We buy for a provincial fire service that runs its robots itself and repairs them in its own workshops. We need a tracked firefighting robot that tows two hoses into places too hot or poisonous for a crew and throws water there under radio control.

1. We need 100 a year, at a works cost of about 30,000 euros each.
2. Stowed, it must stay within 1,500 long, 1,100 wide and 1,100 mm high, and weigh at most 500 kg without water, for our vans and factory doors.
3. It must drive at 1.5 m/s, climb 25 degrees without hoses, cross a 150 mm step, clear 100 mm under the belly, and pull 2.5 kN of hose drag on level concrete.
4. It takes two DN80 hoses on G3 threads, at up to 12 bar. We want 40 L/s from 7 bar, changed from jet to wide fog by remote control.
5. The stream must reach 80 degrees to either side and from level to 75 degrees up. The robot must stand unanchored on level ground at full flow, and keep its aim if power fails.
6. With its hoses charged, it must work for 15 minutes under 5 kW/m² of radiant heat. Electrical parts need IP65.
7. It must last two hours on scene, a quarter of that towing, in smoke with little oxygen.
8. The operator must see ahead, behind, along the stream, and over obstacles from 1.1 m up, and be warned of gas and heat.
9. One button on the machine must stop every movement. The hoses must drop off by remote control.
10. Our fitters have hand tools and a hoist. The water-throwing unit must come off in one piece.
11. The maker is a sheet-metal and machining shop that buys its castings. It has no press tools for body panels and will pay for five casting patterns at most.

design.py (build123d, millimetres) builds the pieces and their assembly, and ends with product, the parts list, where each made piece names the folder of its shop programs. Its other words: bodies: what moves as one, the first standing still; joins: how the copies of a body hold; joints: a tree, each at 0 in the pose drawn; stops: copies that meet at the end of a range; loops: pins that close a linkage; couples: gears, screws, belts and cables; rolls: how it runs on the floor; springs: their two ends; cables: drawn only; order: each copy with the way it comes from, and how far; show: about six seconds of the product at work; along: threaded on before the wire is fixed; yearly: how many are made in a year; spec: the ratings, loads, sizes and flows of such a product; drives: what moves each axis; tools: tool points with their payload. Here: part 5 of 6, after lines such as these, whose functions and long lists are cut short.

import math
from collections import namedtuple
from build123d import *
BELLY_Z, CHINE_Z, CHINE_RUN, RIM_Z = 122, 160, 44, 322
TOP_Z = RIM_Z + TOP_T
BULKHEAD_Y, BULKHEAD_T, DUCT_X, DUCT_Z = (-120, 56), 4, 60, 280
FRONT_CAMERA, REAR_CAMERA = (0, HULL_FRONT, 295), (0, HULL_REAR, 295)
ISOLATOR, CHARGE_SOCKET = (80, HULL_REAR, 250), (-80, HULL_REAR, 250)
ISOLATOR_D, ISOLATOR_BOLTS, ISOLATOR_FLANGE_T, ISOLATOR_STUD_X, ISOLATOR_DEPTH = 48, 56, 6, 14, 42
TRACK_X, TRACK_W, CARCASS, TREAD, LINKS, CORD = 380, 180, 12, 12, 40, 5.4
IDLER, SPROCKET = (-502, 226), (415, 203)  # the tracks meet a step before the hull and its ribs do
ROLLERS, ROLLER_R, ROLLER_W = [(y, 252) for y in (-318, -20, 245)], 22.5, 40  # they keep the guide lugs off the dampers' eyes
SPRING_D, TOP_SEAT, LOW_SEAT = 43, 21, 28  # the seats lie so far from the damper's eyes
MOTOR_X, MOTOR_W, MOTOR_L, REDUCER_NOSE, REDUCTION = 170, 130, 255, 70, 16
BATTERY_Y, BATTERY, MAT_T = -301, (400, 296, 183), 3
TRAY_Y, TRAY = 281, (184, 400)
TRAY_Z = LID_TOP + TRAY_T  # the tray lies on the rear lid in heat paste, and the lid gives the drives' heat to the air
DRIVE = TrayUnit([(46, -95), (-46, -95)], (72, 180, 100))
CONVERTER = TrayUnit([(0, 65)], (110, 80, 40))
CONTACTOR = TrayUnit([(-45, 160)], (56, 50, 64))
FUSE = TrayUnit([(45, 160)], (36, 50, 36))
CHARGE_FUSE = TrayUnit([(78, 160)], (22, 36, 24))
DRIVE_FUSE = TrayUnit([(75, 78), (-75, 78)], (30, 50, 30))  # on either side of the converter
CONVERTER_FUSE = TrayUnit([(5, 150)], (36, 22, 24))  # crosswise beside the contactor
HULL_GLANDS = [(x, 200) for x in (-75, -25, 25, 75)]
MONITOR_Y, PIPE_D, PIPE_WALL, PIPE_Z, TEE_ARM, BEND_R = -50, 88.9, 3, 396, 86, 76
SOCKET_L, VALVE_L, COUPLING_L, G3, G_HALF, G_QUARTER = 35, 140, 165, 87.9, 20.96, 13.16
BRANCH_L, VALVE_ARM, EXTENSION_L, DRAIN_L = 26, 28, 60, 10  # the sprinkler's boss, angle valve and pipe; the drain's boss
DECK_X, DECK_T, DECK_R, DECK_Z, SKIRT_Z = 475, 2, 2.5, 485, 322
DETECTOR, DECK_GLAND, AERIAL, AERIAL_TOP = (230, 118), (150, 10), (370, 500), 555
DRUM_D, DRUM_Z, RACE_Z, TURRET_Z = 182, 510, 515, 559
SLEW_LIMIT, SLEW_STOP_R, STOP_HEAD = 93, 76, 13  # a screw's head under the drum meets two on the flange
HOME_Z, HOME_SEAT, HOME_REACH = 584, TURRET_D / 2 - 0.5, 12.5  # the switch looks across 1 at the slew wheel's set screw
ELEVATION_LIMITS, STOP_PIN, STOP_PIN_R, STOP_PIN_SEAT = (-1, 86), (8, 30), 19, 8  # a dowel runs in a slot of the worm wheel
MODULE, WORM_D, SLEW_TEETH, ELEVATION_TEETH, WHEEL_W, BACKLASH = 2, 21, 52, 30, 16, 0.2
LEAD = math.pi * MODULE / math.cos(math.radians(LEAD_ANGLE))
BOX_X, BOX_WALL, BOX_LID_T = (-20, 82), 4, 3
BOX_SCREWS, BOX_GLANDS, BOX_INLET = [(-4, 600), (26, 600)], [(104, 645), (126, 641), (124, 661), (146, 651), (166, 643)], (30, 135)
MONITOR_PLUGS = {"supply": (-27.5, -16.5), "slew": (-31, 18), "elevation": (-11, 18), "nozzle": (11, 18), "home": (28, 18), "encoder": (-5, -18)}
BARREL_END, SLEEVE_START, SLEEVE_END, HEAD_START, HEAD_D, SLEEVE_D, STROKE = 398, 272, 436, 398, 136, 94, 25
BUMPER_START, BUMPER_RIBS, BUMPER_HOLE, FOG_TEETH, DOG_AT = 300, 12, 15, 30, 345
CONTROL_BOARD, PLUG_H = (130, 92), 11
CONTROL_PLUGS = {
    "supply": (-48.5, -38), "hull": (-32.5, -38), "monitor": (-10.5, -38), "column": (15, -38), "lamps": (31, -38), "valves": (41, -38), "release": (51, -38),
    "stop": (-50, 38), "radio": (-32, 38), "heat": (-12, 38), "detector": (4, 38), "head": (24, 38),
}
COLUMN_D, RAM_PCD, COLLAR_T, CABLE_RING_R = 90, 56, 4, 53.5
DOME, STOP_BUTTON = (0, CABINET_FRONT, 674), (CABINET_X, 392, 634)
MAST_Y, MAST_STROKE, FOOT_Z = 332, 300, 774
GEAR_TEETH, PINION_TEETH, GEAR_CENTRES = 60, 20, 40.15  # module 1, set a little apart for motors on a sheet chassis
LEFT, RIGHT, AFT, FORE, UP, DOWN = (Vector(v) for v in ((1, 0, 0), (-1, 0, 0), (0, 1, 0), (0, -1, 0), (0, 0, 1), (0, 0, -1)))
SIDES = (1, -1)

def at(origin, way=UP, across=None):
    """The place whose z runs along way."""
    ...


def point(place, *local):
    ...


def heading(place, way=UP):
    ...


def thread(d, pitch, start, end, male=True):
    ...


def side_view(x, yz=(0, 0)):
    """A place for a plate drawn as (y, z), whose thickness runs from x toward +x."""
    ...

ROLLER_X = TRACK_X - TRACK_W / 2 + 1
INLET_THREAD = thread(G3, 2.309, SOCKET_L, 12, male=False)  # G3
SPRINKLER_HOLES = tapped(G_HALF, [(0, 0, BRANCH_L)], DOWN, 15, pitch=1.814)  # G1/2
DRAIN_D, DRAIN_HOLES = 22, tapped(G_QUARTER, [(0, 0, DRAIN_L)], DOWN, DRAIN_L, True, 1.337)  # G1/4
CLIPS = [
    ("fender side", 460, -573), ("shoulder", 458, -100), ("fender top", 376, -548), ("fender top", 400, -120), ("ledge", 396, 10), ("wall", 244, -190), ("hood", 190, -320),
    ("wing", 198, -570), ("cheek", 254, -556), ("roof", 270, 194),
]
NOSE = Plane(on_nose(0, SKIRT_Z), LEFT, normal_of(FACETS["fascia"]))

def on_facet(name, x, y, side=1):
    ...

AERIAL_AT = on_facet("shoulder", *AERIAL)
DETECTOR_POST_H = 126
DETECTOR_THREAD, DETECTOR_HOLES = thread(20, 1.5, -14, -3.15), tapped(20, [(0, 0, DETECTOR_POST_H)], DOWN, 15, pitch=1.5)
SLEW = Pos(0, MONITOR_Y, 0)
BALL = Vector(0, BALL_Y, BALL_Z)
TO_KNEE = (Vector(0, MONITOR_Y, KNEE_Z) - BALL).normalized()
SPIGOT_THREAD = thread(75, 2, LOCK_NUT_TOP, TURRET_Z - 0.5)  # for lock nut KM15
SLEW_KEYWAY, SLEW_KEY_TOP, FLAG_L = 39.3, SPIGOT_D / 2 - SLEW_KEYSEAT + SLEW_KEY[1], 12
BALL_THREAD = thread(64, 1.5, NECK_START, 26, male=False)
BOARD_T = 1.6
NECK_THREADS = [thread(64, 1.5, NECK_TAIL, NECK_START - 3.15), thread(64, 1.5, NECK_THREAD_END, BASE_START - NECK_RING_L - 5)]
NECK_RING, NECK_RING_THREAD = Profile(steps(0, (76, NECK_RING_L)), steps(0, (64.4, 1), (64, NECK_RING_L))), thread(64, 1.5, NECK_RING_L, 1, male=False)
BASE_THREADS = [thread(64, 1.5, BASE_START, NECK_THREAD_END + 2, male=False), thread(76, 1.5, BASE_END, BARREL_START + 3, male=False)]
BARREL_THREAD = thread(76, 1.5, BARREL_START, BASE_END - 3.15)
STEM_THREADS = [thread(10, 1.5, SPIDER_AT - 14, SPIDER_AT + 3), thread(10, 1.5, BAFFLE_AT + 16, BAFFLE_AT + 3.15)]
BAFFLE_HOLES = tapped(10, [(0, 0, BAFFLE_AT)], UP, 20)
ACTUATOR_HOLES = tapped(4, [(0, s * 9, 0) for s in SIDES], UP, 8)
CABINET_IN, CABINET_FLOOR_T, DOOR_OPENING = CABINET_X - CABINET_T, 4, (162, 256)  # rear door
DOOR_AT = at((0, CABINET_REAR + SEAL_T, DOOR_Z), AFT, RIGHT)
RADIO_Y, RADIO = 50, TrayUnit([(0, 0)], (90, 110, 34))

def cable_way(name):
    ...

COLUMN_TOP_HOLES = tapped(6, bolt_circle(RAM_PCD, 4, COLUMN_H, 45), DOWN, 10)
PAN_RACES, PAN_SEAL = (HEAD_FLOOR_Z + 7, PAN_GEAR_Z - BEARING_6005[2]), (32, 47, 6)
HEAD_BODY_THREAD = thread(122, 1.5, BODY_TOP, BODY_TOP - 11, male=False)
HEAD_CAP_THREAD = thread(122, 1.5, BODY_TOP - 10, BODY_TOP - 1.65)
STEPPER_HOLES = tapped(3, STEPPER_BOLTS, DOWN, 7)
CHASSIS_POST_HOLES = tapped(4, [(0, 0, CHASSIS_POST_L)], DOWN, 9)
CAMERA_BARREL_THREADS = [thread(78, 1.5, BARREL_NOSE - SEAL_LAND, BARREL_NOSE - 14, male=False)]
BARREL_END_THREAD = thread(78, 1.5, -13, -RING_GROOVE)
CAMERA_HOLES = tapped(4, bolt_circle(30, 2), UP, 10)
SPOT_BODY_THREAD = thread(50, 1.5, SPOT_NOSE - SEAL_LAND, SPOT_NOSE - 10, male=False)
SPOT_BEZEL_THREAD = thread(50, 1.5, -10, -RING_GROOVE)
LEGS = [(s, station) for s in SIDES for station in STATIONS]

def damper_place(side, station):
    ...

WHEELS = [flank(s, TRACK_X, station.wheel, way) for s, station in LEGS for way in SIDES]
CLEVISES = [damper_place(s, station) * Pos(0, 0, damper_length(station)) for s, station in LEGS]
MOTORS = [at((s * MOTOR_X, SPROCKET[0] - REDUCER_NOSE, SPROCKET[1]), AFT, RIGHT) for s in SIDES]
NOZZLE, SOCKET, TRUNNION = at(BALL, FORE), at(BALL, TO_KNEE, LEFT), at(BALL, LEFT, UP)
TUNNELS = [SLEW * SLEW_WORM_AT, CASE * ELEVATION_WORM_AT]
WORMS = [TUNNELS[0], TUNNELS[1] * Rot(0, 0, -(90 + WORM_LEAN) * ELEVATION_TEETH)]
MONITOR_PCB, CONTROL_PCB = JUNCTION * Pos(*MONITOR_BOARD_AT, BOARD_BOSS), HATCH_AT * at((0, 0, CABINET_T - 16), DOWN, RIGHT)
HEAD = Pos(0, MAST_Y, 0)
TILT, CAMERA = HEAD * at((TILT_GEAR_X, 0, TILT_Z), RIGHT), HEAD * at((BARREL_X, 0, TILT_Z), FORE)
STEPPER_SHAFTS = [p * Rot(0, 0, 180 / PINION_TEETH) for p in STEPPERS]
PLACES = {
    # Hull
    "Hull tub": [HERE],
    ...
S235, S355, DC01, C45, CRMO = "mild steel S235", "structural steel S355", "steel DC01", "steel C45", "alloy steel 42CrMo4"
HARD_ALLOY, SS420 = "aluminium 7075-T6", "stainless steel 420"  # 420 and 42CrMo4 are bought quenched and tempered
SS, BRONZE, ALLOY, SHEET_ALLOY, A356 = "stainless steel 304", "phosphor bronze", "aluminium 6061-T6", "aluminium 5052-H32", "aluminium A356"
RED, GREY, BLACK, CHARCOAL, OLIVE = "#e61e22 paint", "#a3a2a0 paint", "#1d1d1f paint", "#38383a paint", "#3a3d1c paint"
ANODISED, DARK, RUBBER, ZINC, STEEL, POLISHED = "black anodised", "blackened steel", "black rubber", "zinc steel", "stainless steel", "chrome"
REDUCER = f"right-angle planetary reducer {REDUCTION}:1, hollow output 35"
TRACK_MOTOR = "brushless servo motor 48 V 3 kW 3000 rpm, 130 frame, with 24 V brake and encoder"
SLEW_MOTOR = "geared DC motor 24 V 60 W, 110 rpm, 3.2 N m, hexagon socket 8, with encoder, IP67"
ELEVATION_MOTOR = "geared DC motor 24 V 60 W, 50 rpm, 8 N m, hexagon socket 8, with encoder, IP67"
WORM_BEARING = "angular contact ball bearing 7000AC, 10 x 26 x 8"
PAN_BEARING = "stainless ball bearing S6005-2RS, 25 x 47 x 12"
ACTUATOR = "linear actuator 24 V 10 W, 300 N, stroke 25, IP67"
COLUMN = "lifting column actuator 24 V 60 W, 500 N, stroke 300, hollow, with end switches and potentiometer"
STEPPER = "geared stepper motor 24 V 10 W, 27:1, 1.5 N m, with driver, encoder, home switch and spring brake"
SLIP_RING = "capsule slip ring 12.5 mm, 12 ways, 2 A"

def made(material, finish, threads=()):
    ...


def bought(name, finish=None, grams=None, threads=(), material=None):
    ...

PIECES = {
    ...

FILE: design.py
    "Reducer output": bought(REDUCER, "steel", 2200),
    "Reducer input": bought(REDUCER, "steel", 160),
    "Track motor": bought(TRACK_MOTOR, BLACK, 11000),
    "Track rotor": bought(TRACK_MOTOR, "steel", 3500),
    "Motor screw": bought("ISO4762 M8x25", ZINC),
    "Battery stop": made(S235, BLACK),
    "Battery mat": made("rubber EPDM", RUBBER),
    "Battery": bought("lithium battery pack 48 V 100 Ah with protection board and thermistors", "blue paint", 36000),
    "Battery strap": made(S235, ZINC),
    "Strap screw": bought("ISO4762 M6x16", ZINC),
    "Tray": made(SHEET_ALLOY, "aluminium"),
    "Tray stud": bought("STUD M6x20", STEEL),
    "Tray nut": bought("ISO4032 M6", ZINC),
    "Servo drive": bought("servo drive 48 V, 75 A, 150 A peak, CAN, brake output", "aluminium", 1600),
    "Converter": bought("DC converter 48 V to 24 V 15 A, fused", "aluminium", 560),
    "Contactor": bought("contactor 300 A with precharge, coil 24 V 4 W", "black plastic", 450),
    "Main fuse": bought("fuse 250 A 80 V in its holder", "black plastic", 130),
    "Charge fuse": bought("fuse 30 A 80 V in its holder", "black plastic", 40),
    "Drive fuse": bought("slow fuse 100 A 80 V, breaking 3 kA, in its holder", "black plastic", 80),
    "Converter fuse": bought("fuse 20 A 80 V, breaking 3 kA, in its holder", "black plastic", 40),
    "Unit screw": bought("ISO4762 M5x10", ZINC),
    "Isolator": bought("battery isolator switch 300 A, IP67, flange mounted, studs M10", "red plastic", 380),
    "Isolator screw": bought("ISO4762 M5x12", STEEL),
    "Charge socket": bought("charging socket 60 V 30 A with cap, IP67, M20", DARK, 70, [thread(20, 1.5, 0, -12)]),
    "Tee": bought("butt-weld tee DN80, 88.9 x 3", STEEL, 1300, material=SS),
    "Pipe bend": bought("butt-weld bend DN80 90 deg short, 88.9 x 3", STEEL, 770, material=SS),
    "Feed pipe": made(SS, STEEL),
    "Inlet socket": made(SS, STEEL, [INLET_THREAD]),
    "Check valve": bought("pressure-reducing check valve DN80 PN16, G3, set to 7 bar", STEEL, 5200, [thread(G3, 2.309, 0, -20), thread(G3, 2.309, VALVE_L, VALVE_L - 22, False)], SS),
    "Hose coupling": bought("swivelling hose coupling DN80, G3, with 24 V 20 W release", "aluminium", 2100, [thread(G3, 2.309, 0, -20)], ALLOY),
    "Sprinkler boss": made(SS, STEEL, SPRINKLER_HOLES),
    "Sprinkler valve": bought("angle solenoid valve G1/2, 24 V 8 W", "brass", 380, [thread(G_HALF, 1.814, 0, -12), thread(G_HALF, 1.814, (VALVE_ARM, 0, VALVE_ARM), (VALVE_ARM - 14, 0, VALVE_ARM), False)], "brass CW617N"),
    "Sprinkler pipe": bought("pipe extension G1/2 x 60", STEEL, 190, [thread(G_HALF, 1.814, 0, -12), thread(G_HALF, 1.814, EXTENSION_L, EXTENSION_L - 14, False)], SS),
    "Sprinkler": bought("full cone spray nozzle G1/2, 120 degrees", STEEL, 60, [thread(G_HALF, 1.814, 0, -12)], SS),
    "Drain boss": made(SS, STEEL, DRAIN_HOLES),
    "Drain valve": bought("automatic drain valve G1/4, open under 0.3 bar", STEEL, 22, [thread(G_QUARTER, 1.337, 0, -8)], SS),
    "Riser flange": made(SS, STEEL),
    "Pedestal foot": made(SS, STEEL),
    "Pedestal web": made(SS, STEEL),
    "Pedestal bolt": bought("ISO4017 M8x16", STEEL),
    "Pipe saddle": made(SS, STEEL),
    "Saddle screw": bought("ISO4762 M8x12", STEEL),
    "Roof": made(DC01, GREY),
    "Fascia": made(DC01, RED),
    "Tail": made(DC01, RED),
    "Skirt": made(DC01, RED),
    "Left shoulder": made(DC01, RED),
    "Right shoulder": made(DC01, RED),
    "Left fender": made(DC01, RED),
    "Right fender": made(DC01, RED),
    "Left scoop": made(DC01, RED),
    "Right scoop": made(DC01, RED),
    "Left cheek": made(DC01, GREY),
    "Right cheek": made(DC01, GREY),
    "Hood wing": made(DC01, GREY),
    "Skirt screw": bought("ISO7380 M6x12", DARK),
    "Clip screw": bought("ISO7380 M6x10", DARK),
    "Cable clip": bought("cable clip with M6 insert", "black plastic", 3, [thread(6, 1, 0, 9, False)]),
    "Left bucket": made(ALLOY, "dark grey anodised"),
    "Right bucket": made(ALLOY, "dark grey anodised"),
    "Bucket stud": bought("STUD M4x12", RED),
    "Bucket nut": bought("ISO4032 M4", STEEL),
    "Headlamp": bought("LED lamp 24 V 5 W, IP67, M10 stem", "white plastic", 35, [thread(10, 1.5, 0, -16)]),
    "Lamp nut": bought("ISO4035 M10", STEEL),
    "Aerial": bought("stainless whip aerial 433 MHz on a ball mount, M12", DARK, 40, [thread(12, 1.75, Vector(), heading(AERIAL_AT) * -12)], SS),
    "Aerial nut": bought("ISO4035 M12", STEEL),
    "Detector post": made(ALLOY, "aluminium", [DETECTOR_THREAD, *DETECTOR_HOLES]),
    "Detector nut": bought("ISO4035 M20x1.5", STEEL),
    "Gas detector": bought("multi-gas detector head with sounder, 12 V 2 W, M20", "dark grey paint", 260, [thread(20, 1.5, 0, -12)]),
    "Deck gland": bought("GLAND M16", "nickel"),
    "Gland nut": bought("gland lock nut M16 x 1.5", "nickel", 8, [thread(16, 1.5, 0, 5, False)]),
    "Flange gasket": made("rubber EPDM", RUBBER),
    "Monitor flange": made(SS, CHARCOAL),
    "Flange bolt": bought("ISO4762 M10x35", STEEL),
    "Stop screw": bought("ISO4762 M8x12", STEEL),
    "Spigot": made(SS, STEEL, [SPIGOT_THREAD]),
    "Spigot O-ring": bought("ORING 67x3", RUBBER, material="rubber EPDM"),
    "Drum": made(ALLOY, CHARCOAL),
    "Slew outer ring": bought("stainless ball bearing S6016-2RS, 80 x 125 x 22", STEEL, 540),
    "Slew inner ring": bought("stainless ball bearing S6016-2RS, 80 x 125 x 22", STEEL, 320),
    "Lock nut": bought("lock nut KM15, M75 x 2", "steel", 290, [thread(75, 2, 0, 13, False)]),
    "Slew key": bought("parallel key DIN 6885 A 8 x 7 x 22", "steel", 9),
    "Slew wheel": made(BRONZE, "bronze"),
    "Slew set screw": bought(f"ISO4026 M8x{FLAG_L}", ZINC),
    "Turret": made(SS, RED),
    "Turret screw": bought("ISO4762 M8x25", DARK),
    "Home switch": bought("proximity switch M8, 24 V, range 2", "nickel", 15, [thread(8, 1, 12, -HOME_REACH)]),
    "Switch nut": bought("lock nut M8 x 1", "nickel", 3, [thread(8, 1, 0, 4, False)]),
    "Slew worm": made(CRMO, "nickel"),
    "Slew motor": bought(SLEW_MOTOR, DARK, 950),
    "Slew motor shaft": bought(SLEW_MOTOR, "steel", 50),
    "Ball socket": made(SS, CHARCOAL),
    "Ball seal": made("rubber EPDM", RUBBER),
    "Ball": made(HARD_ALLOY, "dark grey anodised", [BALL_THREAD]),
    "Trunnion bush": made(BRONZE, "bronze"),
    "Stop pin": bought("hardened stainless dowel pin ISO 8734, 8 x 30", STEEL, 12),
    "Cover bush": made(BRONZE, "bronze"),
    "Trunnion pin": made(SS420, STEEL),
    "Trunnion cap": made(SS, STEEL),
    "Trunnion cap screw": bought("ISO7380 M4x10", STEEL),
    "Elevation shaft": made(SS420, STEEL),
    "Encoder magnet": bought("diametral encoder magnet in a brass cup, 10 x 5", "brass", 3),
    "Elevation wheel": made(BRONZE, "bronze"),
    "Gear case": made(A356, RED),
    "Case screw": bought("ISO4762 M6x16", STEEL),
    "Case cover": made(ALLOY, RED),
    "Cover screw": bought("ISO4762 M3x10", DARK),
    "Encoder": bought("magnetic absolute encoder 38 mm, contactless, 5 V, IP67", "black plastic", 40),
    "Encoder screw": bought("ISO4762 M3x12", DARK),
    "Elevation worm": made(CRMO, "nickel"),
    "Elevation motor": bought(ELEVATION_MOTOR, DARK, 800),
    "Elevation motor shaft": bought(ELEVATION_MOTOR, "steel", 40),
    "Gearmotor screw": bought("ISO4762 M4x10", DARK),
    "Worm outer ring": bought(WORM_BEARING, "steel", 12),
    "Worm inner ring": bought(WORM_BEARING, "steel", 7),
    "Worm cap": made(ALLOY, ANODISED),
    "Worm seal": bought("lip shaft seal 10 x 18 x 4", RUBBER, 2, material="rubber NBR"),
    "Worm cap screw": bought("ISO7380 M4x10", DARK),
    "Knob": bought("star grip DIN 6336, 63, bore 10", "black plastic", 70),
    "Knob pin": bought("ISO2338 3x20"),
    "Junction box": made(A356, BLACK),
    "Box screw": bought("ISO4762 M6x10", STEEL),
    "Box gasket": made("rubber EPDM", RUBBER),
    "Box lid": made(SHEET_ALLOY, BLACK),
    "Box lid screw": bought("ISO7380 M4x10", DARK),
    "Box gland": bought("GLAND M12", "black plastic"),
    "Box inlet": bought("GLAND M16", "black plastic"),
    "Monitor board": made("FR4", "green plastic"),
    "Control board": made("FR4", "green plastic"),
    "Board screw": bought("ISO4762 M3x6", STEEL),
    "Neck": made(ALLOY, RED, NECK_THREADS),
    "Neck washer": bought("sealing washer 56 x 64 x 2", RUBBER, 2, material="rubber EPDM"),
    "Neck ring": made(ALLOY, ANODISED, [NECK_RING_THREAD]),
    "Neck O-ring": bought("ORING 61x2", RUBBER, material="rubber EPDM"),
    "Barrel washer": bought("sealing washer 76 x 86 x 2", RUBBER, 3, material="rubber EPDM"),
    "Nozzle base": made(ALLOY, ANODISED, BASE_THREADS),
    "Spider": made(SS, STEEL),
    "Baffle stem": made(SS, STEEL, STEM_THREADS),
    "Baffle": made(ALLOY, ANODISED, BAFFLE_HOLES),
    "Baffle nut": bought("ISO7040 M10", STEEL, material=SS),
    "Barrel": made(ALLOY, ANODISED, [BARREL_THREAD]),
    "Barrel O-ring": bought("ORING 74.5x3", RUBBER, material="rubber EPDM"),
    "Spray sleeve": made(ALLOY, ANODISED),
    "Bumper": made("rubber EPDM", RUBBER),
    "Dog post": made(ALLOY, ANODISED),
    "Dog screw": bought("ISO4762 M6x40", DARK),
    "Nozzle pod": made(ALLOY, ANODISED),
    "Pod screw": bought("ISO4762 M5x40", DARK),
    "Pod set screw": bought("ISO4026 M5x5", DARK),
    "Actuator screw": bought("ISO4762 M4x35", STEEL),
    "Sleeve actuator": bought(ACTUATOR, DARK, 190, ACTUATOR_HOLES),
    "Actuator rod": bought(ACTUATOR, DARK, 60),
    "Nozzle camera": bought("bullet camera 22 mm, 24 V 2 W, composite video, IP68", DARK, 60),
    "Pillar": made(ALLOY, "aluminium"),
    "Pillar screw": bought("ISO4762 M8x20", STEEL),
    "Cabinet front": made(DC01, RED),
    "Cabinet back": made(DC01, RED),
    "Cabinet floor": made(S235, RED),
    "Cabinet top": made(DC01, RED),
    "Top collar": made("rubber EPDM", RUBBER),
    "Cable collar": made("rubber EPDM", RUBBER),
    "Hatch gasket": made("rubber EPDM", RUBBER),
    "Cabinet hatch": made(DC01, "#9fb4d8 paint"),
    "Door gasket": made("rubber EPDM", RUBBER),
    "Cabinet door": made(DC01, RED),
    "Cabinet nut": bought("CLINCH M4", ZINC),
    "Cabinet screw": bought("ISO7380 M4x10", DARK),
    "Standoff": bought("STANDOFF M3x16", RED),
    "Radio": bought("data and video radio with an encoder for four cameras, 12 V 15 W", "aluminium", 420),
    "Radio stud": bought("STUD M5x12", RED),
    "Radio nut": bought("ISO4032 M5", ZINC),
    "Stop button": bought("emergency stop switch 22 mm, mushroom 40, 24 V 6 A, IP66", "#e0701c plastic", 70, [thread(22, 1.5, 0, -12)]),
    "Button nut": bought("panel nut M22 x 1.5", "black plastic", 4, [thread(22, 1.5, 0, 6, False)]),
    "Heat sensor": bought("infrared heat sensor under a dome, 12 V 1 W, M20", "white plastic", 45, [thread(20, 1.5, 0, -16)]),
    "Sensor nut": bought("ISO4035 M20x1.5", ZINC),
    "Mast column": bought(COLUMN, "aluminium", 3200),
    "Mast ram": bought(COLUMN, "aluminium", 1700, COLUMN_TOP_HOLES),
    "Column screw": bought("ISO4762 M8x16", STEEL),
    "Mast plate": made(SS, POLISHED),
    "Plate screw": bought("ISO10642 M6x12", STEEL),
    "Head foot": made(SS, POLISHED),
    "Foot screw": bought("ISO7380 M4x10", STEEL),
    "Head floor": made(ALLOY, "aluminium"),
    "Floor O-ring": bought("ORING 116x2", RUBBER),
    "Pan outer ring": bought(PAN_BEARING, STEEL, 50),
    "Pan inner ring": bought(PAN_BEARING, STEEL, 30),
    "Pan seal": bought("lip shaft seal 32 x 47 x 6", RUBBER, 8, material="rubber NBR"),
    "Head gear": made("brass C360", "brass"),
    "Gear set screw": bought("ISO4026 M5x8", STEEL),
    "Head pinion": made(C45, "blackened steel"),
    "Pinion set screw": bought("ISO4026 M4x6", STEEL),
    "Stepper": bought(STEPPER, DARK, 320, STEPPER_HOLES),
    "Stepper shaft": bought(STEPPER, "steel", 15),
    "Stepper screw": bought("ISO4762 M3x8", STEEL),
    "Head chassis": made(SHEET_ALLOY, "aluminium"),
    "Chassis post": bought("hex spacer M4 x 38, male and female", "brass", 12, CHASSIS_POST_HOLES + [thread(4, 0.7, 0, -8)]),
    "Chassis screw": bought("ISO4762 M4x10", STEEL),
    "Slip ring": bought(SLIP_RING, "black plastic", 10),
    "Slip ring rotor": bought(SLIP_RING, "brass", 3),
    "Head body": made(SS, POLISHED, [HEAD_BODY_THREAD]),
    "Body screw": bought("ISO7380 M4x10", STEEL),
    "Head cap": made(ALLOY, ANODISED, [HEAD_CAP_THREAD]),
    "Cap washer": bought("sealing washer 122 x 130 x 2", RUBBER, 4, material="rubber EPDM"),
    "Tilt housing": made(SS, POLISHED),
    "Tilt outer ring": bought("BEARING 6805"),
    "Tilt inner ring": bought("BEARING 6805"),
    "Tilt seal": bought("lip shaft seal 28 x 37 x 6", RUBBER, 5, material="rubber NBR"),
    "Tilt shaft": made(SS, POLISHED),
    "Camera barrel": made(SS, POLISHED, CAMERA_BARREL_THREADS),
    "Sun shield": made(SS, POLISHED),
    "Camera bezel": made(SS, POLISHED, [BARREL_END_THREAD]),
    "Camera O-ring": bought("ORING 75x2", RUBBER),
    "Window": bought("toughened glass disc 70 x 4", "clear", 38, material="glass"),
    "Barrel cap": made(ALLOY, "aluminium"),
    "Barrel cap screw": bought("ISO7380 M3x8", STEEL),
    "Zoom camera": bought("zoom block camera 12 V 6 W, composite video", "black plastic", 380, CAMERA_HOLES),
    "Camera screw": bought("ISO7380 M4x25", STEEL),
    "Spot stem": made(SS, POLISHED),
    "Stem bush": bought("nylon cable bush for a 6 hole", "black plastic", 1),
    "Spot body": made(SS, POLISHED, [SPOT_BODY_THREAD]),
    "Spot lamp": bought("LED spot module 12 V 6 W with lens", "white plastic", 80),
    "Spot O-ring": bought("ORING 47x2", RUBBER),
    "Spot bezel": made(SS, POLISHED, [SPOT_BEZEL_THREAD]),
    "Spot window": bought("toughened glass disc 42 x 3", "clear", 10, material="glass"),
}
for name, piece in PIECES.items():
    if "bought" not in piece:
        piece["folder"] = name.lower().replace(" ", "_")


def named(*entries):
    """Copies by name: "Post" is all of them, ("Post", 1, 2) the first two."""
    entries = [(e, *range(1, len(PLACES[e]) + 1)) if isinstance(e, str) else e for e in entries]
    return [f"{name}-{k}" for name, *numbers in entries for k in numbers]


def place_of(copy):
    name, _, number = copy.rpartition("-")
    return PLACES[name][int(number) - 1]


def share(name, k, parts=2):
    """The k-th of so many equal shares of a piece's copies."""
    count = len(PLACES[name]) // parts
    return (name, *range((k - 1) * count + 1, k * count + 1))


def leg_piece(k, piece):
    """The arm, damper or spring of the k-th station."""
    kind = LEGS[k - 1][1].kind
    return (f"{kind} {piece}", sum(station.kind == kind for _, station in LEGS[:k]))


def one(entry):
    return named(entry)[0]


def join(kind, first, second):
    """Joins copy to copy, or each copy of the longer list to its share of the shorter."""
    a, b = named(first), named(second)
    count = max(len(a), len(b))
    return [[a[k * len(a) // count], b[k * len(b) // count], kind] for k in range(count)]


def joint(name, kind, on, place, span=None, **more):
    return {"name": name, "type": kind, "on": on, "moves": name, "at": list(place.position), "axis": list(heading(place)), **({"range": list(span)} if span else {}), **more}


def put(entry, way=UP, travel=60, with_=(), **more):
    """One step for all copies that share a direction, each coming from way in its own axes; with_ names the pieces that come with it."""
    steps_ = {}
    for copy in named(entry):
        direction = tuple(round(v, 4) for v in heading(place_of(copy), way))
        steps_.setdefault(direction, []).extend([copy, *(f"{name}-{copy.rpartition('-')[2]}" for name in with_)])
    return [{"put": names, "from": list(direction), "travel": travel, **more} for direction, names in steps_.items()]


def bring(entries, way, travel=60):
    """A step from a direction of the robot."""
    return [{"put": [entries] if isinstance(entries, str) and entries[0] == "@" else named(*entries), "from": list(way), "travel": travel}]


def steer(entry, moves):
    """One step for each copy, by the straight moves that lead out from its place."""
    return [{"put": [copy], "path": [list(move) for move in moves(place_of(copy))]} for copy in named(entry)]


def first(*entries):
    return [{"put": named(*entries)}]


def group(name, *parts):
    return [{"group": name, "steps": [step for part in parts for step in part]}]


def bearing(name, numbers, way, travel=60):
    return [step for k in numbers for step in put((f"{name} outer ring", k), way, travel, [f"{name} inner ring"])]


bodies, joints, loops, stops, springs, couples, joins, running_gear = {"hull": ["Hull tub-1"]}, [], [], [], [], [], [], []
SIDE_NAMES = ("left", "right")

for k, (s, station) in enumerate(LEGS, 1):
    side = 1 if s > 0 else 2
    arm, body, plunger, spring = (leg_piece(k, piece) for piece in ("arm", "damper", "damper rod", "spring"))
    pair = lambda name: share(name, k, len(LEGS))
    top, eye, out = damper_place(s, station), CLEVISES[k - 1], LEFT * s
    hinge_at = lambda yz: side_view(s * TRACK_X, yz)
    bodies[f"arm {k}"] = named(arm, *map(pair, ("Pivot hub", "Pivot bush", "Grease nipple", "Wheel hub", "Wheel outer ring")))
    bodies[f"wheel {k}"] = named(*map(pair, ("Road wheel", "Tyre", "Wheel inner ring", "Wheel bolt", "Wheel nut", "Hub cap")))
    bodies[f"damper {k}"] = named(body, spring)
    bodies[f"damper rod {k}"] = named(plunger, pair("Damper clevis"), pair("Clevis pin"))
    joints += [
        joint(f"arm {k}", "hinge", "hull", hinge_at(station.pivot), sorted((0, station.swing))),
        joint(f"wheel {k}", "hinge", f"arm {k}", hinge_at(station.wheel)),
        joint(f"damper {k}", "hinge", "hull", hinge_at(station.top)),
        joint(f"damper rod {k}", "slide", f"damper {k}", top),
    ]
    loops.append({"between": [f"damper rod {k}", f"arm {k}"], "at": list(eye.position), "axis": list(LEFT)})
    stops += [{"joint": f"arm {k}", "at": angle, "between": named(plunger, body)} for angle in (0, station.swing)]
    springs.append({"copy": one(spring), "from": [f"damper {k}", list(point(top, 0, 0, TOP_SEAT))], "to": [f"damper rod {k}", list(point(eye, 0, 0, -LOW_SEAT))]})
    couples.append({"follows": f"wheel {k}", "drive": f"{SIDE_NAMES[side - 1]} track", "between": [one(pair("Tyre")), f"Sprocket-{side}"], "belt": f"Track-{side}"})
    joins += join("weld", arm, pair("Pivot hub")) + join("weld", arm, pair("Wheel hub"))
    if station.kind == "Middle":
        joins += join("weld", leg_piece(k, "post tie"), pair("Post"))  # a 6 fillet along both faces
    # Each bearing is pressed on its wheel first; a split plate between rim and outer ring then presses it into the hub.
    wheels = [step for n in pair("Road wheel")[1:] for step in group(f"road wheel {n}", first(("Road wheel", n)), bearing("Wheel", [n], DOWN)) + bring(f"@road wheel {n}", heading(WHEELS[n - 1]))]
    running_gear += group(
        f"damper {k}", first(body, plunger), put(spring, UP, 160), put(pair("Damper clevis"), UP, 30)
    ) + group(
        f"leg {k}", first(arm), bring([pair("Pivot hub")], out), bring([pair("Wheel hub")], out), put(pair("Pivot bush")), put(pair("Grease nipple")),
        bring(f"@damper {k}", -heading(top)), put(pair("Clevis pin")),
        wheels, put(pair("Tyre")), put(pair("Wheel bolt"), UP, 150), put(pair("Wheel nut")), put(pair("Hub cap")),
    ) + bring(f"@leg {k}", out, 200)

drive_line, idler_steps = [], []
for k, (s, word) in enumerate(zip(SIDES, SIDE_NAMES), 1):
    mine, out = lambda name: share(name, k), LEFT * s
    bodies[f"{word} track"] = named(*map(mine, ("Output shaft", "Output inner ring", "Drive key", "Sprocket hub", "Sprocket", "End washer", "End bolt", "Reducer output")))
    bodies[f"{word} rotor"] = named(mine("Track rotor"), mine("Reducer input"))
    bodies[f"{word} idler"] = named(*map(mine, ("Idler", "Idler outer ring", "Idler cap")))
    joints += [
        joint(f"{word} track", "hinge", "hull", side_view(s * TRACK_X, SPROCKET)),
        joint(f"{word} rotor", "hinge", "hull", MOTORS[k - 1]),
        joint(f"{word} idler", "hinge", "hull", side_view(s * TRACK_X, IDLER)),
    ]
    couples += [
        {"follows": f"{word} rotor", "drive": f"{word} track", "ratio": s * REDUCTION, "between": named(mine("Reducer input"), mine("Reducer output")), "unit": True},
        {"follows": f"{word} idler", "drive": f"{word} track", "between": named(mine("Idler"), mine("Sprocket")), "belt": f"Track-{k}"},
    ]
    for n, p in zip(mine("Top roller")[1:], ROLLERS):
        bodies[f"roller {n}"] = [f"Top roller-{n}"]
        joints.append(joint(f"roller {n}", "hinge", "hull", side_view(s * (ROLLER_X + ROLLER_W / 2), p)))
        couples.append({"follows": f"roller {n}", "drive": f"{word} track", "between": [f"Top roller-{n}", f"Sprocket-{k}"], "belt": f"Track-{k}"})
    inner, outer = mine("Output outer ring")[1:]
    drive_line += (
        group(f"{word} gearmotor", first(*map(mine, ("Reducer case", "Reducer output", "Reducer input"))), put(mine("Track motor"), DOWN, 60, ["Track rotor"]), put(mine("Motor screw"), UP, 300))
        + [{"put": [f"@{word} gearmotor"], "path": [list(out * -50), list(DOWN * 300)]}]
        + group(f"{word} shaft", first(mine("Output shaft")), bearing("Output", [inner], DOWN, 160), bearing("Output", [outer], UP, 120), put(mine("Output housing"), UP, 180), put(mine("Output circlip"), DOWN, 140), put(mine("Output seal"), UP, 100), put(mine("Housing O-ring"), DOWN, 140), put(mine("Drive key")))
        + bring(f"@{word} shaft", out, 200) + put(mine("Housing washer"), UP, 100) + put(mine("Housing screw"), UP, 100)
        + group(f"{word} sprocket", first(mine("Sprocket hub")), put(mine("Sprocket")))
        + bring(f"@{word} sprocket", out, 80) + put(mine("End washer")) + put(mine("End bolt"))
    )
    inner, outer = mine("Idler outer ring")[1:]
    idler_steps += (
        group(f"{word} idler", first(mine("Idler")), bearing("Idler", [inner], DOWN), put(mine("Idler spacer"), UP, 140), bearing("Idler", [outer], UP))
        + group(f"{word} slide", first(mine("Idler slide")), put(mine("Idler axle")))
        + bring(f"@{word} slide", out, 200) + put(mine("Slide washer"), UP, 170) + put(mine("Slide bolt"), UP, 170) + put(mine("Jack screw"), UP, 100)
        + bring(f"@{word} idler", out, 160) + put(mine("Idler nut")) + put(mine("Idler cap"))
    )

bodies |= {
    "slew": named(
        "Turret", "Drum", ("Stop screw", 3), "Slew outer ring", "Turret screw", "Home switch", "Switch nut", "Slew motor", "Ball socket", "Ball seal", "Trunnion bush", "Trunnion cap", "Trunnion cap screw",
        "Stop pin", "Cover bush", "Gear case", "Case screw", "Case cover", "Cover screw",
        "Encoder", "Encoder screw", "Elevation motor", "Gearmotor screw", "Worm outer ring", "Worm cap", "Worm seal", "Worm cap screw", "Junction box", "Box screw", "Box gasket",
        "Box lid", "Box lid screw", "Box gland", "Box inlet", "Monitor board", share("Board screw", 1)),
    "slew worm": named("Slew worm", "Slew motor shaft", ("Worm inner ring", 1, 3), ("Knob", 1), ("Knob pin", 1)),
    "elevation": named(
        "Ball", "Trunnion pin", "Elevation shaft", "Encoder magnet", "Elevation wheel", "Neck", "Neck washer", "Neck ring", "Neck O-ring", "Barrel washer", "Nozzle base", "Spider", "Baffle stem", "Baffle", "Baffle nut",
        "Barrel", "Barrel O-ring", "Nozzle pod", "Pod screw", "Pod set screw", "Actuator screw", "Sleeve actuator", "Nozzle camera"),
    "elevation worm": named("Elevation worm", "Elevation motor shaft", ("Worm inner ring", 2, 4), ("Knob", 2), ("Knob pin", 2)),
    "spray": named("Spray sleeve", "Bumper", "Dog post", "Dog screw", "Actuator rod"),
    "mast": named("Mast ram", "Mast plate", "Plate screw", "Head foot", "Foot screw", "Pan inner ring", ("Head gear", 1), ("Gear set screw", 1), "Slip ring"),
    "pan": named(
        "Head floor", "Floor O-ring", "Pan outer ring", "Pan seal", "Stepper", "Stepper screw", "Head chassis", "Chassis post", "Chassis screw", "Slip ring rotor", "Head body", "Body screw", "Head cap",
        "Cap washer", "Tilt housing", "Tilt outer ring", "Tilt seal"),
    "pan pinion": named(("Head pinion", 1), ("Pinion set screw", 1), ("Stepper shaft", 1)),
    "tilt": named(
        "Tilt shaft", "Tilt inner ring", ("Head gear", 2), ("Gear set screw", 2), "Camera barrel", "Sun shield", "Camera bezel", "Window", "Barrel cap", "Barrel cap screw", "Zoom camera", "Camera screw",
        "Camera O-ring", "Spot stem", "Stem bush", "Spot body", "Spot lamp", "Spot O-ring", "Spot bezel", "Spot window"),
    "tilt pinion": named(("Head pinion", 2), ("Pinion set screw", 2), ("Stepper shaft", 2)),
}
joints += [
    joint("slew", "hinge", "hull", SLEW * Pos(0, 0, RACE_Z + 22), (-SLEW_LIMIT, SLEW_LIMIT)),
    joint("slew worm", "hinge", "slew", WORMS[0]),
    joint("elevation", "hinge", "slew", at(BALL, RIGHT), ELEVATION_LIMITS),
    joint("elevation worm", "hinge", "slew", WORMS[1]),
    joint("spray", "slide", "elevation", NOZZLE * Pos(0, 0, DOG_AT), (-STROKE, 0)),
    joint("mast", "slide", "hull", HEAD * Pos(0, 0, FOOT_Z), (0, MAST_STROKE)),
    joint("pan", "hinge", "mast", HEAD * Pos(0, 0, PAN_RACES[1]), (-180, 180)),
    joint("pan pinion", "hinge", "pan", STEPPER_SHAFTS[0]),
    # The controller reads the column's potentiometer and the tilt encoder: it tilts far only with the mast up, and lowers the mast only with the camera level.
    joint("tilt", "hinge", "pan", TILT, (-90, 90), after={"mast": MAST_STROKE}),
    joint("tilt pinion", "hinge", "pan", STEPPER_SHAFTS[1]),
]
couples += [
    {"follows": "slew worm", "drive": "slew", "ratio": -SLEW_TEETH, "between": named("Slew worm", "Slew wheel")},
    {"follows": "elevation worm", "drive": "elevation", "ratio": ELEVATION_TEETH, "between": named("Elevation worm", "Elevation wheel")},
    {"follows": "pan pinion", "drive": "pan", "ratio": -GEAR_TEETH / PINION_TEETH, "between": named(("Head pinion", 1), ("Head gear", 1))},
    {"follows": "tilt pinion", "drive": "tilt", "ratio": -GEAR_TEETH / PINION_TEETH, "between": named(("Head pinion", 2), ("Head gear", 2))},
]
stops += [{"joint": "slew", "at": s * SLEW_LIMIT, "between": named(("Stop screw", 3, k))} for k, s in enumerate(SIDES, 1)]
stops += [{"joint": "elevation", "at": end, "between": named("Elevation wheel", "Stop pin")} for end in ELEVATION_LIMITS]
stops += [{"joint": "spray", "at": end, "between": named("Dog screw", "Barrel")} for end in (-STROKE, 0)]
stops += [{"joint": "mast", "at": end, "between": named("Mast ram", "Mast column")} for end in (0, MAST_STROKE)]

WELDS = [
    ("Hull side", "Hull tub"), ("Hull side", "Hull top"), ("Hull top", "Hull tub"), ("Bulkhead", "Hull tub"), ("Bulkhead", "Hull top"), ("Front rib", "Hull tub"), ("Rib bar", "Hull tub"),
    ("Front pad", "Hull tub"), ("Floor boss", "Front lid"), ("Battery stop", "Front lid"),
    ("Outrigger", "Hull side"), ("Jack lug", "Hull side"), ("Post", "Hull side"), ("Roller post", "Hull side"), ("Idler axle", "Idler slide"), ("Sprocket", "Sprocket hub"),
    ("Pipe bend", "Tee"), ("Feed pipe", "Pipe bend"), ("Inlet socket", "Feed pipe"), ("Sprinkler boss", "Feed pipe"), ("Drain boss", "Feed pipe"), ("Riser flange", "Tee"), ("Pedestal web", "Riser flange"),
    ("Pedestal web", "Pedestal foot"), ("Feed pipe", "Pipe saddle"), ("Tail", "Roof"), ("Fascia", "Roof"), ("Skirt", "Fascia"), ("Hood wing", "Roof"), ("Hood wing", "Fascia"), ("Spigot", "Monitor flange"), ("Ball socket", "Turret"),
    ("Cabinet back", "Cabinet front"), *((end, half) for end in ("Cabinet floor", "Cabinet top") for half in ("Cabinet front", "Cabinet back")),
    ("Tilt housing", "Head body"), ("Tilt shaft", "Camera barrel"), ("Sun shield", "Camera barrel"),
    ("Spot stem", "Camera barrel"), ("Spot stem", "Spot body"),
]
for k, word in enumerate(("Left", "Right"), 1):
    shoulder, fender, scoop, cheek = (f"{word} {name}" for name in ("shoulder", "fender", "scoop", "cheek"))
    WELDS += [(shoulder, "Roof"), (shoulder, "Tail"), (shoulder, ("Skirt", k)), (shoulder, fender), (shoulder, scoop), (fender, ("Skirt", k)), (fender, "Fascia"), (fender, scoop), (fender, cheek), (scoop, "Roof"), (cheek, ("Hood wing", k)), (cheek, "Fascia")]
HATCH_NUTS, DOOR_NUTS = ("Cabinet nut", *range(1, 5)), ("Cabinet nut", *range(5, 11))
PRESSED = [
    ("Pivot bush", "Pivot hub"), ("Wheel outer ring", "Wheel hub"), ("Wheel inner ring", "Road wheel"), ("Hub cap", ("Road wheel", *range(1, 17, 2))), ("Idler outer ring", "Idler"), ("Idler cap", "Idler"),
    ("Output outer ring", "Output housing"), ("Output inner ring", "Output shaft"), ("Output seal", "Output housing"), ("Drive key", "Output shaft"), ("Bucket stud", "Fascia"), ("Tray stud", "Rear lid"),
    ("Slew outer ring", "Drum"), ("Slew key", "Spigot"), ("Trunnion bush", "Ball socket"), ("Stop pin", "Ball socket"), ("Cover bush", "Case cover"), ("Stem bush", "Spot stem"),
    (("Worm inner ring", 1, 3), "Slew worm"), (("Worm inner ring", 2, 4), "Elevation worm"), ("Knob pin", "Knob"), (HATCH_NUTS, "Cabinet front"), (DOOR_NUTS, "Cabinet back"), ("Standoff", "Cabinet hatch"),
    ("Radio stud", "Cabinet door"), (("Worm outer ring", 1, 3), "Turret"), (("Worm outer ring", 2, 4), "Gear case"), ("Pan inner ring", "Head foot"), ("Worm seal", "Worm cap"),
    ("Pan outer ring", "Head floor"), ("Pan seal", "Head floor"), ("Tilt outer ring", "Tilt housing"), ("Tilt seal", "Tilt housing"),
]
# The last four are thread locker. All other screws, pipe threads and wall fittings are set with locking or sealing compound too, and the
# turret's foot, the gear case and the junction box with flange sealant; these come apart with hand tools and are not listed
BONDED = [
    ("Battery mat", "Front lid"), ("Tyre", "Road wheel"), ("Bumper", "Spray sleeve"), ("Window", "Camera bezel"), ("Spot window", "Spot bezel"), ("Spot lamp", "Spot body"), ("Slip ring", "Head foot"),
    ("Trunnion pin", "Ball"), ("Encoder magnet", "Elevation shaft"), ("Top collar", "Cabinet top"), ("Cable collar", "Cabinet floor"),
    ("End bolt", "Output shaft"), ("Idler nut", "Idler axle"), ("Clevis pin", "Damper clevis"), ("Lock nut", "Spigot"),
]
joins += [j for kind, pairs in (("weld", WELDS), ("press", PRESSED), ("glue", BONDED)) for pair in pairs for j in join(kind, *pair)]  # welds: MIG on the hull, TIG on sheet and stainless

CORNER_CLIPS = (1, len(CLIPS) + 1)  # they go in before the lamps' buckets
OTHER_CLIPS = [k for k in range(1, 2 * len(CLIPS) + 1) if k not in CORNER_CLIPS]
fit_clips = lambda numbers: put(("Clip screw", *numbers)) + steer(("Cable clip", *numbers), lambda p: (heading(p) * 12, AFT * 20, DOWN * 200))
order = [step for part in (
    # Hull
    first("Hull tub"), bring([("Hull side", 1)], LEFT), bring([("Hull side", 2)], RIGHT), bring(["Bulkhead"], UP, 220), put("Hull top"),
    bring(["Rib bar"], FORE), bring(["Front rib"], FORE), put("Outrigger"), put("Jack lug"), put("Post"), put("Roller post"), put("Middle post tie", LEFT, 120),
    put("Front pad"), put("Pad bolt"), put("Tow eye"), steer("Tow eye nut", lambda p: (FORE * 120, DOWN * 200)), put("Hull camera"), put("Isolator"), put("Isolator screw"), put("Charge socket"),
    steer("Duct grommet", lambda p: (AFT * math.copysign(50, p.position.Y), DOWN * 250)), put("Hull gland"), put("Hull vent"), put("Vent nut", UP, 220), put("Pillar"), put(share("Pillar screw", 1), UP, 220),
    # Drives and running gear
    drive_line, put("Top roller", UP, 120), put("Roller washer", UP, 100), put("Roller screw", UP, 100), idler_steps, running_gear,
    [step for k, s in enumerate(SIDES, 1) for step in bring([(f"{kind} hanger", k) for kind in ("Front", "Middle", "Rear")], LEFT * s)], put("Hanger screw"),
    [{"put": named("Track"), "in_place": "wound"}],  # with the idler slid back, the endless track has 60 to spare and is worked over the wheels
    # Power
    group(
        "battery lid", first("Front lid"), bring(["Battery stop"], UP), put("Floor boss"), put("Front gasket"), put("Battery mat"), put("Battery"),
        put("Battery strap", UP, 220), put("Strap screw", UP, 220)),
    group(
        "drive lid", first("Rear lid"), put("Tray stud", DOWN), put("Rear gasket"), put("Tray"), put("Tray nut"),
        bring(["Servo drive", "Converter", "Contactor", "Main fuse", "Charge fuse", "Drive fuse", "Converter fuse"], UP), put("Unit screw", UP, 120)),
    bring("@battery lid", DOWN, 220), bring("@drive lid", DOWN, 220), put("Lid screw"),
    bring(["Mast column", "Mast ram"], UP), put("Column screw", UP, 40),
    # Pipework
    group(
        "pipework", first("Tee"), put("Riser flange"), bring([("Pipe bend", 1)], LEFT), bring([("Pipe bend", 2)], RIGHT), bring(["Pedestal web"], DOWN, 140), put("Pedestal foot", DOWN),
        put("Feed pipe"), put("Inlet socket"), put("Sprinkler boss"), put("Drain boss"), put("Pipe saddle", DOWN), put("Check valve"), put("Drain valve"),
        put("Sprinkler valve", UP, 16), put("Sprinkler pipe")),
    bring("@pipework", UP, 480), steer("Pedestal bolt", lambda p: (UP * 20, AFT * (p.position.Y - MONITOR_Y), UP * 200)), put("Saddle screw"),
    # Deck
    group(
        "deck", first("Roof"), bring(["Tail"], AFT), group("fascia", first("Fascia"), put("Bucket stud", DOWN)), bring("@fascia", FORE), bring(["Hood wing"], UP),
        *(bring([entry], UP, 120) for word in ("Left", "Right") for entry in (f"{word} cheek", f"{word} scoop", f"{word} shoulder", f"{word} fender")),
        bring([("Skirt", 1)], LEFT), bring([("Skirt", 2)], RIGHT), fit_clips(CORNER_CLIPS),
        *(group(f"{word} lamps", first(f"{word.title()} bucket"), put(share("Headlamp", k)), put(share("Lamp nut", k))) + [{"put": [f"@{word} lamps"], "path": [list(NOSE.z_dir * -16), list(NOSE.y_dir * -120)]}] for k, word in enumerate(SIDE_NAMES, 1)),
        put("Bucket nut", UP, 40), fit_clips(OTHER_CLIPS), bring(["Aerial"], heading(AERIAL_AT)), put("Aerial nut"), put("Detector post"), put("Detector nut"), put("Gas detector"),
        put("Deck gland"), put("Gland nut")),
    bring("@deck", UP, 480), put("Skirt screw"), put("Hose coupling"),
    # Cabinet
    group(
        "cabinet", first("Cabinet front"), put(HATCH_NUTS), group("cabinet back", first("Cabinet back"), put(DOOR_NUTS)), bring("@cabinet back", AFT + RIGHT, 200),
        put("Cabinet floor", DOWN), put("Cabinet top"), steer("Top collar", lambda p: (DOWN * 40, AFT * 300)), steer("Cable collar", lambda p: (UP * 40, AFT * 300)), put("Stop button"),
        steer("Button nut", lambda p: (RIGHT * 60, AFT * 160)), put("Heat sensor"), put("Sensor nut", UP, 300)),
    bring("@cabinet", UP, 320), steer(share("Pillar screw", 2), lambda p: (UP * 40, RIGHT * p.position.X / 6, AFT * 300)),
    group("hatch", first("Cabinet hatch"), put("Standoff", DOWN), put("Control board"), put(share("Board screw", 2))), put("Hatch gasket"), bring("@hatch", FORE),
    group("door", first("Cabinet door"), put("Radio stud", DOWN), put("Radio"), put("Radio nut")), put("Door gasket"), bring("@door", AFT), put("Cabinet screw"), put("Sprinkler"),
    # Monitor
    group("monitor base", first("Spigot"), put("Monitor flange", DOWN), put(("Stop screw", 1, 2)), group("drum", first("Drum"), bearing("Slew", (1, 2), UP), put(("Stop screw", 3))), bring("@drum", UP, 140), put("Lock nut", UP, 80)),
    put("Flange gasket"), bring("@monitor base", UP), put("Flange bolt", UP, 140), put("Slew key"), put("Slew wheel"), put("Slew set screw", UP, 12), put("Spigot O-ring"),
    group("turret", first("Turret"), put("Ball socket", DOWN), put("Trunnion bush", DOWN), put("Stop pin"), put("Ball seal", DOWN)), bring("@turret", UP, 80), steer("Turret screw", lambda p: (UP * 28, (p.position - SLEW.position).cross(UP).cross(DOWN) * 2)), put("Home switch"), put("Switch nut"),
    put("Slew worm", DOWN, 130, lead=LEAD, at=list(WORMS[0].position)),
    bring(["Ball"], -TO_KNEE, 120), put("Trunnion pin"), put("Trunnion cap"), put("Trunnion cap screw"), put("Gear case"), put("Case screw"),
    group("elevation shaft", first("Elevation shaft"), put("Encoder magnet"), put("Elevation wheel", DOWN)), bring("@elevation shaft", LEFT, 110),
    put("Elevation worm", UP, 130, lead=LEAD, at=list(WORMS[1].position)),
    group("case cover", first("Case cover"), put("Cover bush", DOWN), put("Encoder"), put("Encoder screw")), bring("@case cover", LEFT), put("Cover screw"),
    bearing("Worm", (1, 2), DOWN), bearing("Worm", (3, 4), UP, 70), *(group(f"cap {k}", first(("Worm cap", k)), put(("Worm seal", k), DOWN)) + bring(f"@cap {k}", heading(p), 70) for k, p in enumerate(TUNNELS, 1)),
    put("Worm cap screw", UP, 30), put("Knob"), put("Knob pin", DOWN, 30),
    put("Slew motor", DOWN, 40, ["Slew motor shaft"]), put("Elevation motor", DOWN, 25, ["Elevation motor shaft"]), put("Gearmotor screw", UP, 130),
    bring(["Junction box"], UP, 220), put("Box screw", UP, 14), put("Box gland", UP, 20), put("Box inlet", UP, 20), put("Monitor board", UP, 110), put(share("Board screw", 1), UP, 110), put("Box gasket"), put("Box lid"), put("Box lid screw"),
    # Nozzle
    put("Neck washer"), put("Neck"), put("Neck ring"), group("baffle", first("Spider"), put("Barrel"), put("Baffle stem", UP, 230), put("Baffle nut"), put("Baffle")),
    group("nozzle", first("Nozzle base"), put("Neck O-ring", DOWN), put("Barrel washer"), bring("@baffle", FORE), put("Barrel O-ring")), bring("@nozzle", FORE),
    group("sleeve", first("Spray sleeve"), put("Bumper", DOWN, 140)), bring("@sleeve", FORE, 160), put("Dog post"),
    group("pod", first("Nozzle pod"), put("Sleeve actuator", UP, 90, ["Actuator rod"]), put("Actuator screw"), put("Nozzle camera"), put("Pod set screw")), bring("@pod", UP), put("Pod screw"), put("Dog screw"),
    # Camera head
    group(
        "head", first("Head foot"), bring(["Slip ring", "Slip ring rotor"], UP),
        group("head floor", first("Head floor"), bearing("Pan", [1], DOWN), put("Pan seal", DOWN), bearing("Pan", [2], UP), put("Floor O-ring"), put("Chassis post")), bring("@head floor", UP, 80),
        put(("Head gear", 1)), put(("Gear set screw", 1)),
        group("chassis", first("Head chassis"), put(("Stepper", 1), DOWN, 60, ["Stepper shaft"]), put(share("Stepper screw", 1)), put(("Head pinion", 1)), put(("Pinion set screw", 1), UP, 10)),
        bring("@chassis", UP), put("Chassis screw"), put(("Stepper", 2), DOWN, 60, ["Stepper shaft"]), put(share("Stepper screw", 2)), put(("Head pinion", 2), DOWN), put(("Pinion set screw", 2)),
        group("head body", first("Head body"), put("Tilt housing"), bearing("Tilt", [1], DOWN, 20), bearing("Tilt", [2], UP), put("Tilt seal")), bring("@head body", UP, 140), put("Body screw"),
        bring([("Head gear", 2)], UP, 100),
        group(
            "camera", first("Camera barrel"), put("Tilt shaft", DOWN), put("Spot stem", DOWN), bring(["Spot body"], DOWN), bring(["Sun shield"], UP), steer("Stem bush", lambda p: (heading(p) * 20, FORE * 120)),
            put("Spot lamp", UP, 80), group("spot front", first("Spot bezel"), put("Spot O-ring", DOWN), put("Spot window", DOWN)), bring("@spot front", FORE),
            group("camera back", first("Barrel cap"), put(("Camera O-ring", 2)), put("Zoom camera"), put("Camera screw")), bring("@camera back", AFT, 220), put("Barrel cap screw", UP, 20),
            group("camera front", first("Camera bezel"), put(("Camera O-ring", 1), DOWN), put("Window", DOWN)), bring("@camera front", FORE)),
        bring("@camera", RIGHT, 80), put(("Gear set screw", 2))),
    put("Mast plate"), put("Plate screw"), bring("@head", UP), put("Foot screw", UP, 20), put("Cap washer"), put("Head cap"),
) for step in part]

# Supply rails
#   48 V   battery, 300 A peak: fuse 250 A, isolator, contactor, both servo drives. The charging socket has a fuse of 30 A behind the main fuse.
#          Each servo drive has a fuse of 100 A on the contactor's load side, the converter one of 20 A on its line side.
#          The leads of 11, 9 and 6 across have 35, 16 and 4 mm2 of copper, in rubber for 125 C
#          The cables to the battery and the tray have slack to lower the lids, and are drawn without it
#   24 V   converter behind the isolator and its fuse, 15 A: control board, and through a resettable fuse each the stop circuit, the monitor's logic, lamps, valves and couplings.
#   24 V   motion, through the control board's relay and a resettable fuse each: the monitor's three motors, the mast, the head's steppers.
#   12 V   step-down on the control board, 3 A: radio and hull cameras; through a resettable fuse each the head's camera and lamp, and the two sensors.
#   5 V    step-down on the monitor board, 1 A: the monitor's encoders. Each board has 3.3 V for its processor.
# Loads and inputs
#   Track motors, 150 A peak     a servo drive each, by the motor cable; brake and encoder by the feedback cable
#   Servo drives, contactor      CAN and coil output of the control board, by the hull cable
#   Stop button                  in series with the coils of the contactor and the motion relay, so it cuts all eight drives; read by the processor, by the stop cable
#   Slew and elevation motors    a 3.6 A bridge and an encoder input each on the monitor board, by their own cables
#   Sleeve actuator, camera      third bridge of the monitor board, 24 V and a video pair, by the nozzle cable
#   Home switch, encoder         inputs of the monitor board, by their own leads
#   Monitor board                both 24 V rails, CAN and the video pair from the control board, by the monitor cable with its loop over the deck
#   Mast column                  3.6 A bridge on the control board, and its potentiometer to the processor, by the column cable
#   Pan and tilt steppers        own drivers, which lift their brakes, on the motion rail and RS-485, by the head cable (coiled in the mast) and the slip ring, two ways for the return
#   Zoom camera, spot lamp       12 V, RS-485 and a video pair from the slip ring, through the hollow tilt shaft
#   Lamps, valves, releases      a low-side switch each on the control board, by a cable to each
#   Gas detector, heat sensor    12 V and RS-485, by their own cables
#   Radio                        12 V, serial line and the video pairs of head and nozzle from the control board; a cable to each hull camera; coaxial lead to the aerial


def cable(d, body, *points, finish=RUBBER):
    """A point is a place, or (place, direction); a name changes the body that carries the points after it."""
    through = []
    for p in points:
        if isinstance(p, str):
            body = p
        else:
            through.append([body, *(list(Vector(v)) for v in (p if len(p) == 2 else (p,)))])
    return {"d": d, "finish": finish, "through": through}


def local(place, spot, way):
    return point(place, *spot), heading(place, way)


def plug(name, shift=0, way=AFT):
    u, v = CONTROL_PLUGS[name]
    return point(CONTROL_PCB, u + shift, v, BOARD_T + PLUG_H), way


def monitor_plug(name, way=LEFT):
    return point(MONITOR_PCB, *MONITOR_PLUGS[name], BOARD_T + PLUG_H), way


def beside_mast(name):
    """Down through the cable collar."""
    return cable_way(name) + Vector(0, MAST_Y, DECK_Z + CABINET_FLOOR_T + COLLAR_T / 2), DOWN


def terminal(unit, k, x, y, way):
    return (unit.places[k][0] + x, TRAY_Y + unit.places[k][1] + y, TRAY_Z + unit.size[2]), way


def arch(start, end):
    """From a terminal in a half circle, then straight down to a lower one."""
    a, b = Vector(start[0]), Vector(*end[0][:2], start[0][2])
    return [start, ((a + b) / 2 + UP * (b - a).length / 2, (b - a).normalized()), (b, DOWN), end]


def from_battery(side, x, z):
    """From a terminal well through both bulkheads."""
    return [((side * DUCT_X + x, y, DUCT_Z + z), AFT) for y in (BATTERY_Y + BATTERY[1] / 2 - 24, BULKHEAD_Y[1] + 10)]


def down_gland(k):
    return [((*HULL_GLANDS[k], z), DOWN) for z in (TOP_Z + 30, RIM_Z - 4)]


def inside_wall(spot, x=0):
    """The inner end of a fitting in the hull's front or rear wall."""
    way = AFT if spot[1] > 0 else FORE
    return Vector(spot) - way * 12 + LEFT * x, way


def isolator_stud(side):
    return Vector(ISOLATOR) + Vector(side * ISOLATOR_STUD_X, -ISOLATOR_DEPTH), AFT


def reverse(*points):
    return [(p[0], -Vector(p[1])) if len(p) == 2 else p for p in points[::-1]]


def out_of_box(k):
    return [((x, MONITOR_Y + BOX_GLANDS[k][0], BOX_GLANDS[k][1]), RIGHT) for x in (BOX_X[0] + 12, BOX_X[0] - 24)]


def through_clips(side, *numbers):
    return [local(on_facet(*CLIPS[k], side), (0, 0, -DECK_T - 14), RIGHT) for k in numbers]


RADIO_FACE = DOOR_AT * at((0, RADIO_Y, -RADIO.size[2]), DOWN)
radio = lambda x, z: (RADIO_FACE.position + Vector(x, 0, z), FORE)
LIVE = "red rubber"
CABLES = [
    # Battery to drives
    cable(11, "hull", *from_battery(1, 0, 6), ((66, 360, 286), AFT), terminal(FUSE, 0, 0, -12, DOWN), finish=LIVE),
    cable(11, "hull", terminal(FUSE, 0, 0, 12, UP), isolator_stud(1), finish=LIVE),
    cable(11, "hull", *reverse(isolator_stud(-1)), ((10, 484, 262), RIGHT), terminal(CONTACTOR, 0, 0, 12, DOWN), finish=LIVE),
    *(cable(11, "hull", *arch(terminal(CONTACTOR, 0, x, -12, UP), terminal(DRIVE_FUSE, k, 0, 12, DOWN)), finish=LIVE) for k, x in enumerate((16, 2))),
    *(cable(9, "hull", terminal(DRIVE_FUSE, k, 0, -12, UP), ((50 * s, 292, 260), (-s, -2, 0)), terminal(DRIVE, k, -10 * s, 76, DOWN), finish=LIVE) for k, s in enumerate(SIDES)),
    *(cable(9, "hull", *from_battery(-1, 8 * s, 12), terminal(DRIVE, k, -10 * s, -50, DOWN)) for k, s in enumerate(SIDES)),
    cable(9, "hull", *arch(terminal(CONTACTOR, 0, 11, 16, UP), terminal(CONVERTER_FUSE, 0, 9, 0, DOWN)), finish=LIVE),
    cable(6, "hull", *arch(terminal(CONVERTER, 0, -10, 26, UP), terminal(CONVERTER_FUSE, 0, -9, 0, DOWN)), finish=LIVE),
    cable(6, "hull", terminal(DRIVE, 1, 24, 60, UP), ((-14, 285, 276), AFT), terminal(CONVERTER, 0, -20, -26, DOWN)),
    # Charging
    cable(6, "hull", terminal(FUSE, 0, 11, 12, UP), ((68, 444, 190), (1, -1, 0)), terminal(CHARGE_FUSE, 0, 0, -9, DOWN), finish=LIVE),
    cable(6, "hull", terminal(CHARGE_FUSE, 0, 0, 9, UP), ((50, 490, 204), RIGHT), ((-40, 500, 222), RIGHT), inside_wall(CHARGE_SOCKET, 4), finish=LIVE),
    cable(6, "hull", *from_battery(-1, -8, -2), ((-88, 150, 294), AFT), ((-88, 440, 278), AFT), inside_wall(CHARGE_SOCKET, -4)),
    # Motor and feedback cables
    *(
        cable(d, "hull", terminal(DRIVE, k, 22 * s, y, UP), ((s * (MOTOR_X - 20), TRAY_Y + DRIVE.places[k][1] + y, SPROCKET[1] + 77), LEFT * s), finish=finish)
        for k, s in enumerate(SIDES) for d, y, finish in ((14, 22, "orange rubber"), (7, 46, "green rubber"))
    ),
    # Hull to cabinet
    cable(8, "hull", plug("supply"), beside_mast("supply"), ((64, 250, 420), FORE), *down_gland(3), ((50, 260, 290), AFT), terminal(CONVERTER, 0, 20, -20, DOWN)),
    cable(6, "hull", plug("hull"), beside_mast("hull"), ((28, 240, 410), FORE), *down_gland(2), terminal(DRIVE, 0, -26, -5, DOWN)),
    cable(4, "hull", terminal(DRIVE, 0, -26, 16, UP), ((0, 202, 274), RIGHT), terminal(DRIVE, 1, 26, 16, DOWN)),  # CAN
    cable(4, "hull", terminal(DRIVE, 1, -14, 60, UP), ((-68, 350, 272), AFT), terminal(CONTACTOR, 0, -20, 0, DOWN)),  # coil
    cable(4, "hull", radio(-30, -30), beside_mast("rear camera"), ((-58, 330, 420), FORE), ((-40, 240, 400), FORE), *down_gland(1), ((-30, 260, 312), AFT), ((-10, 480, 310), AFT), inside_wall(REAR_CAMERA)),
    cable(
        4, "hull", radio(-20, -30), beside_mast("front camera"), ((-62, 320, 408), FORE), ((-50, 252, 404), FORE), *down_gland(0), ((-62, 150, 306), FORE), ((-50, 70, 272), FORE), ((-50, -132, 272), FORE),
        ((-44, -150, 300), UP), ((-40, -185, 316), FORE), ((-10, -460, 316), FORE), inside_wall(FRONT_CAMERA)),
    # In the cabinet
    cable(5, "hull", plug("stop"), ((52, 280, 612), AFT), ((56, 350, 634), AFT), ((56, 380, 634), AFT), (Vector(STOP_BUTTON) + RIGHT * 40, LEFT)),
    cable(5, "hull", plug("radio"), ((56, 320, 590), AFT), radio(30, 20)[:1] + (AFT,)),
    cable(4, "hull", plug("heat"), ((8, 274, 637), UP), (Vector(DOME) + AFT * 16, FORE)),
    cable(4, "hull", radio(20, -30), beside_mast("aerial"), ((120, 400, 462), LEFT), ((300, 470, 440), LEFT), local(AERIAL_AT, (0, 0, -12), UP)),
    cable(5, "hull", plug("detector"), ((8, 274, 570), DOWN), beside_mast("detector"), ((60, 215, 462), (1, -1, 0)), ((190, 140, 448), LEFT), ((*DETECTOR, DECK_Z - 16), UP), ((*DETECTOR, DECK_Z + DETECTOR_POST_H - 12), UP)),
    cable(5, "hull", plug("column"), beside_mast("column"), ((-12, 266, 400), DOWN), ((-18, MAST_Y - 41, TOP_Z + 36), AFT)),
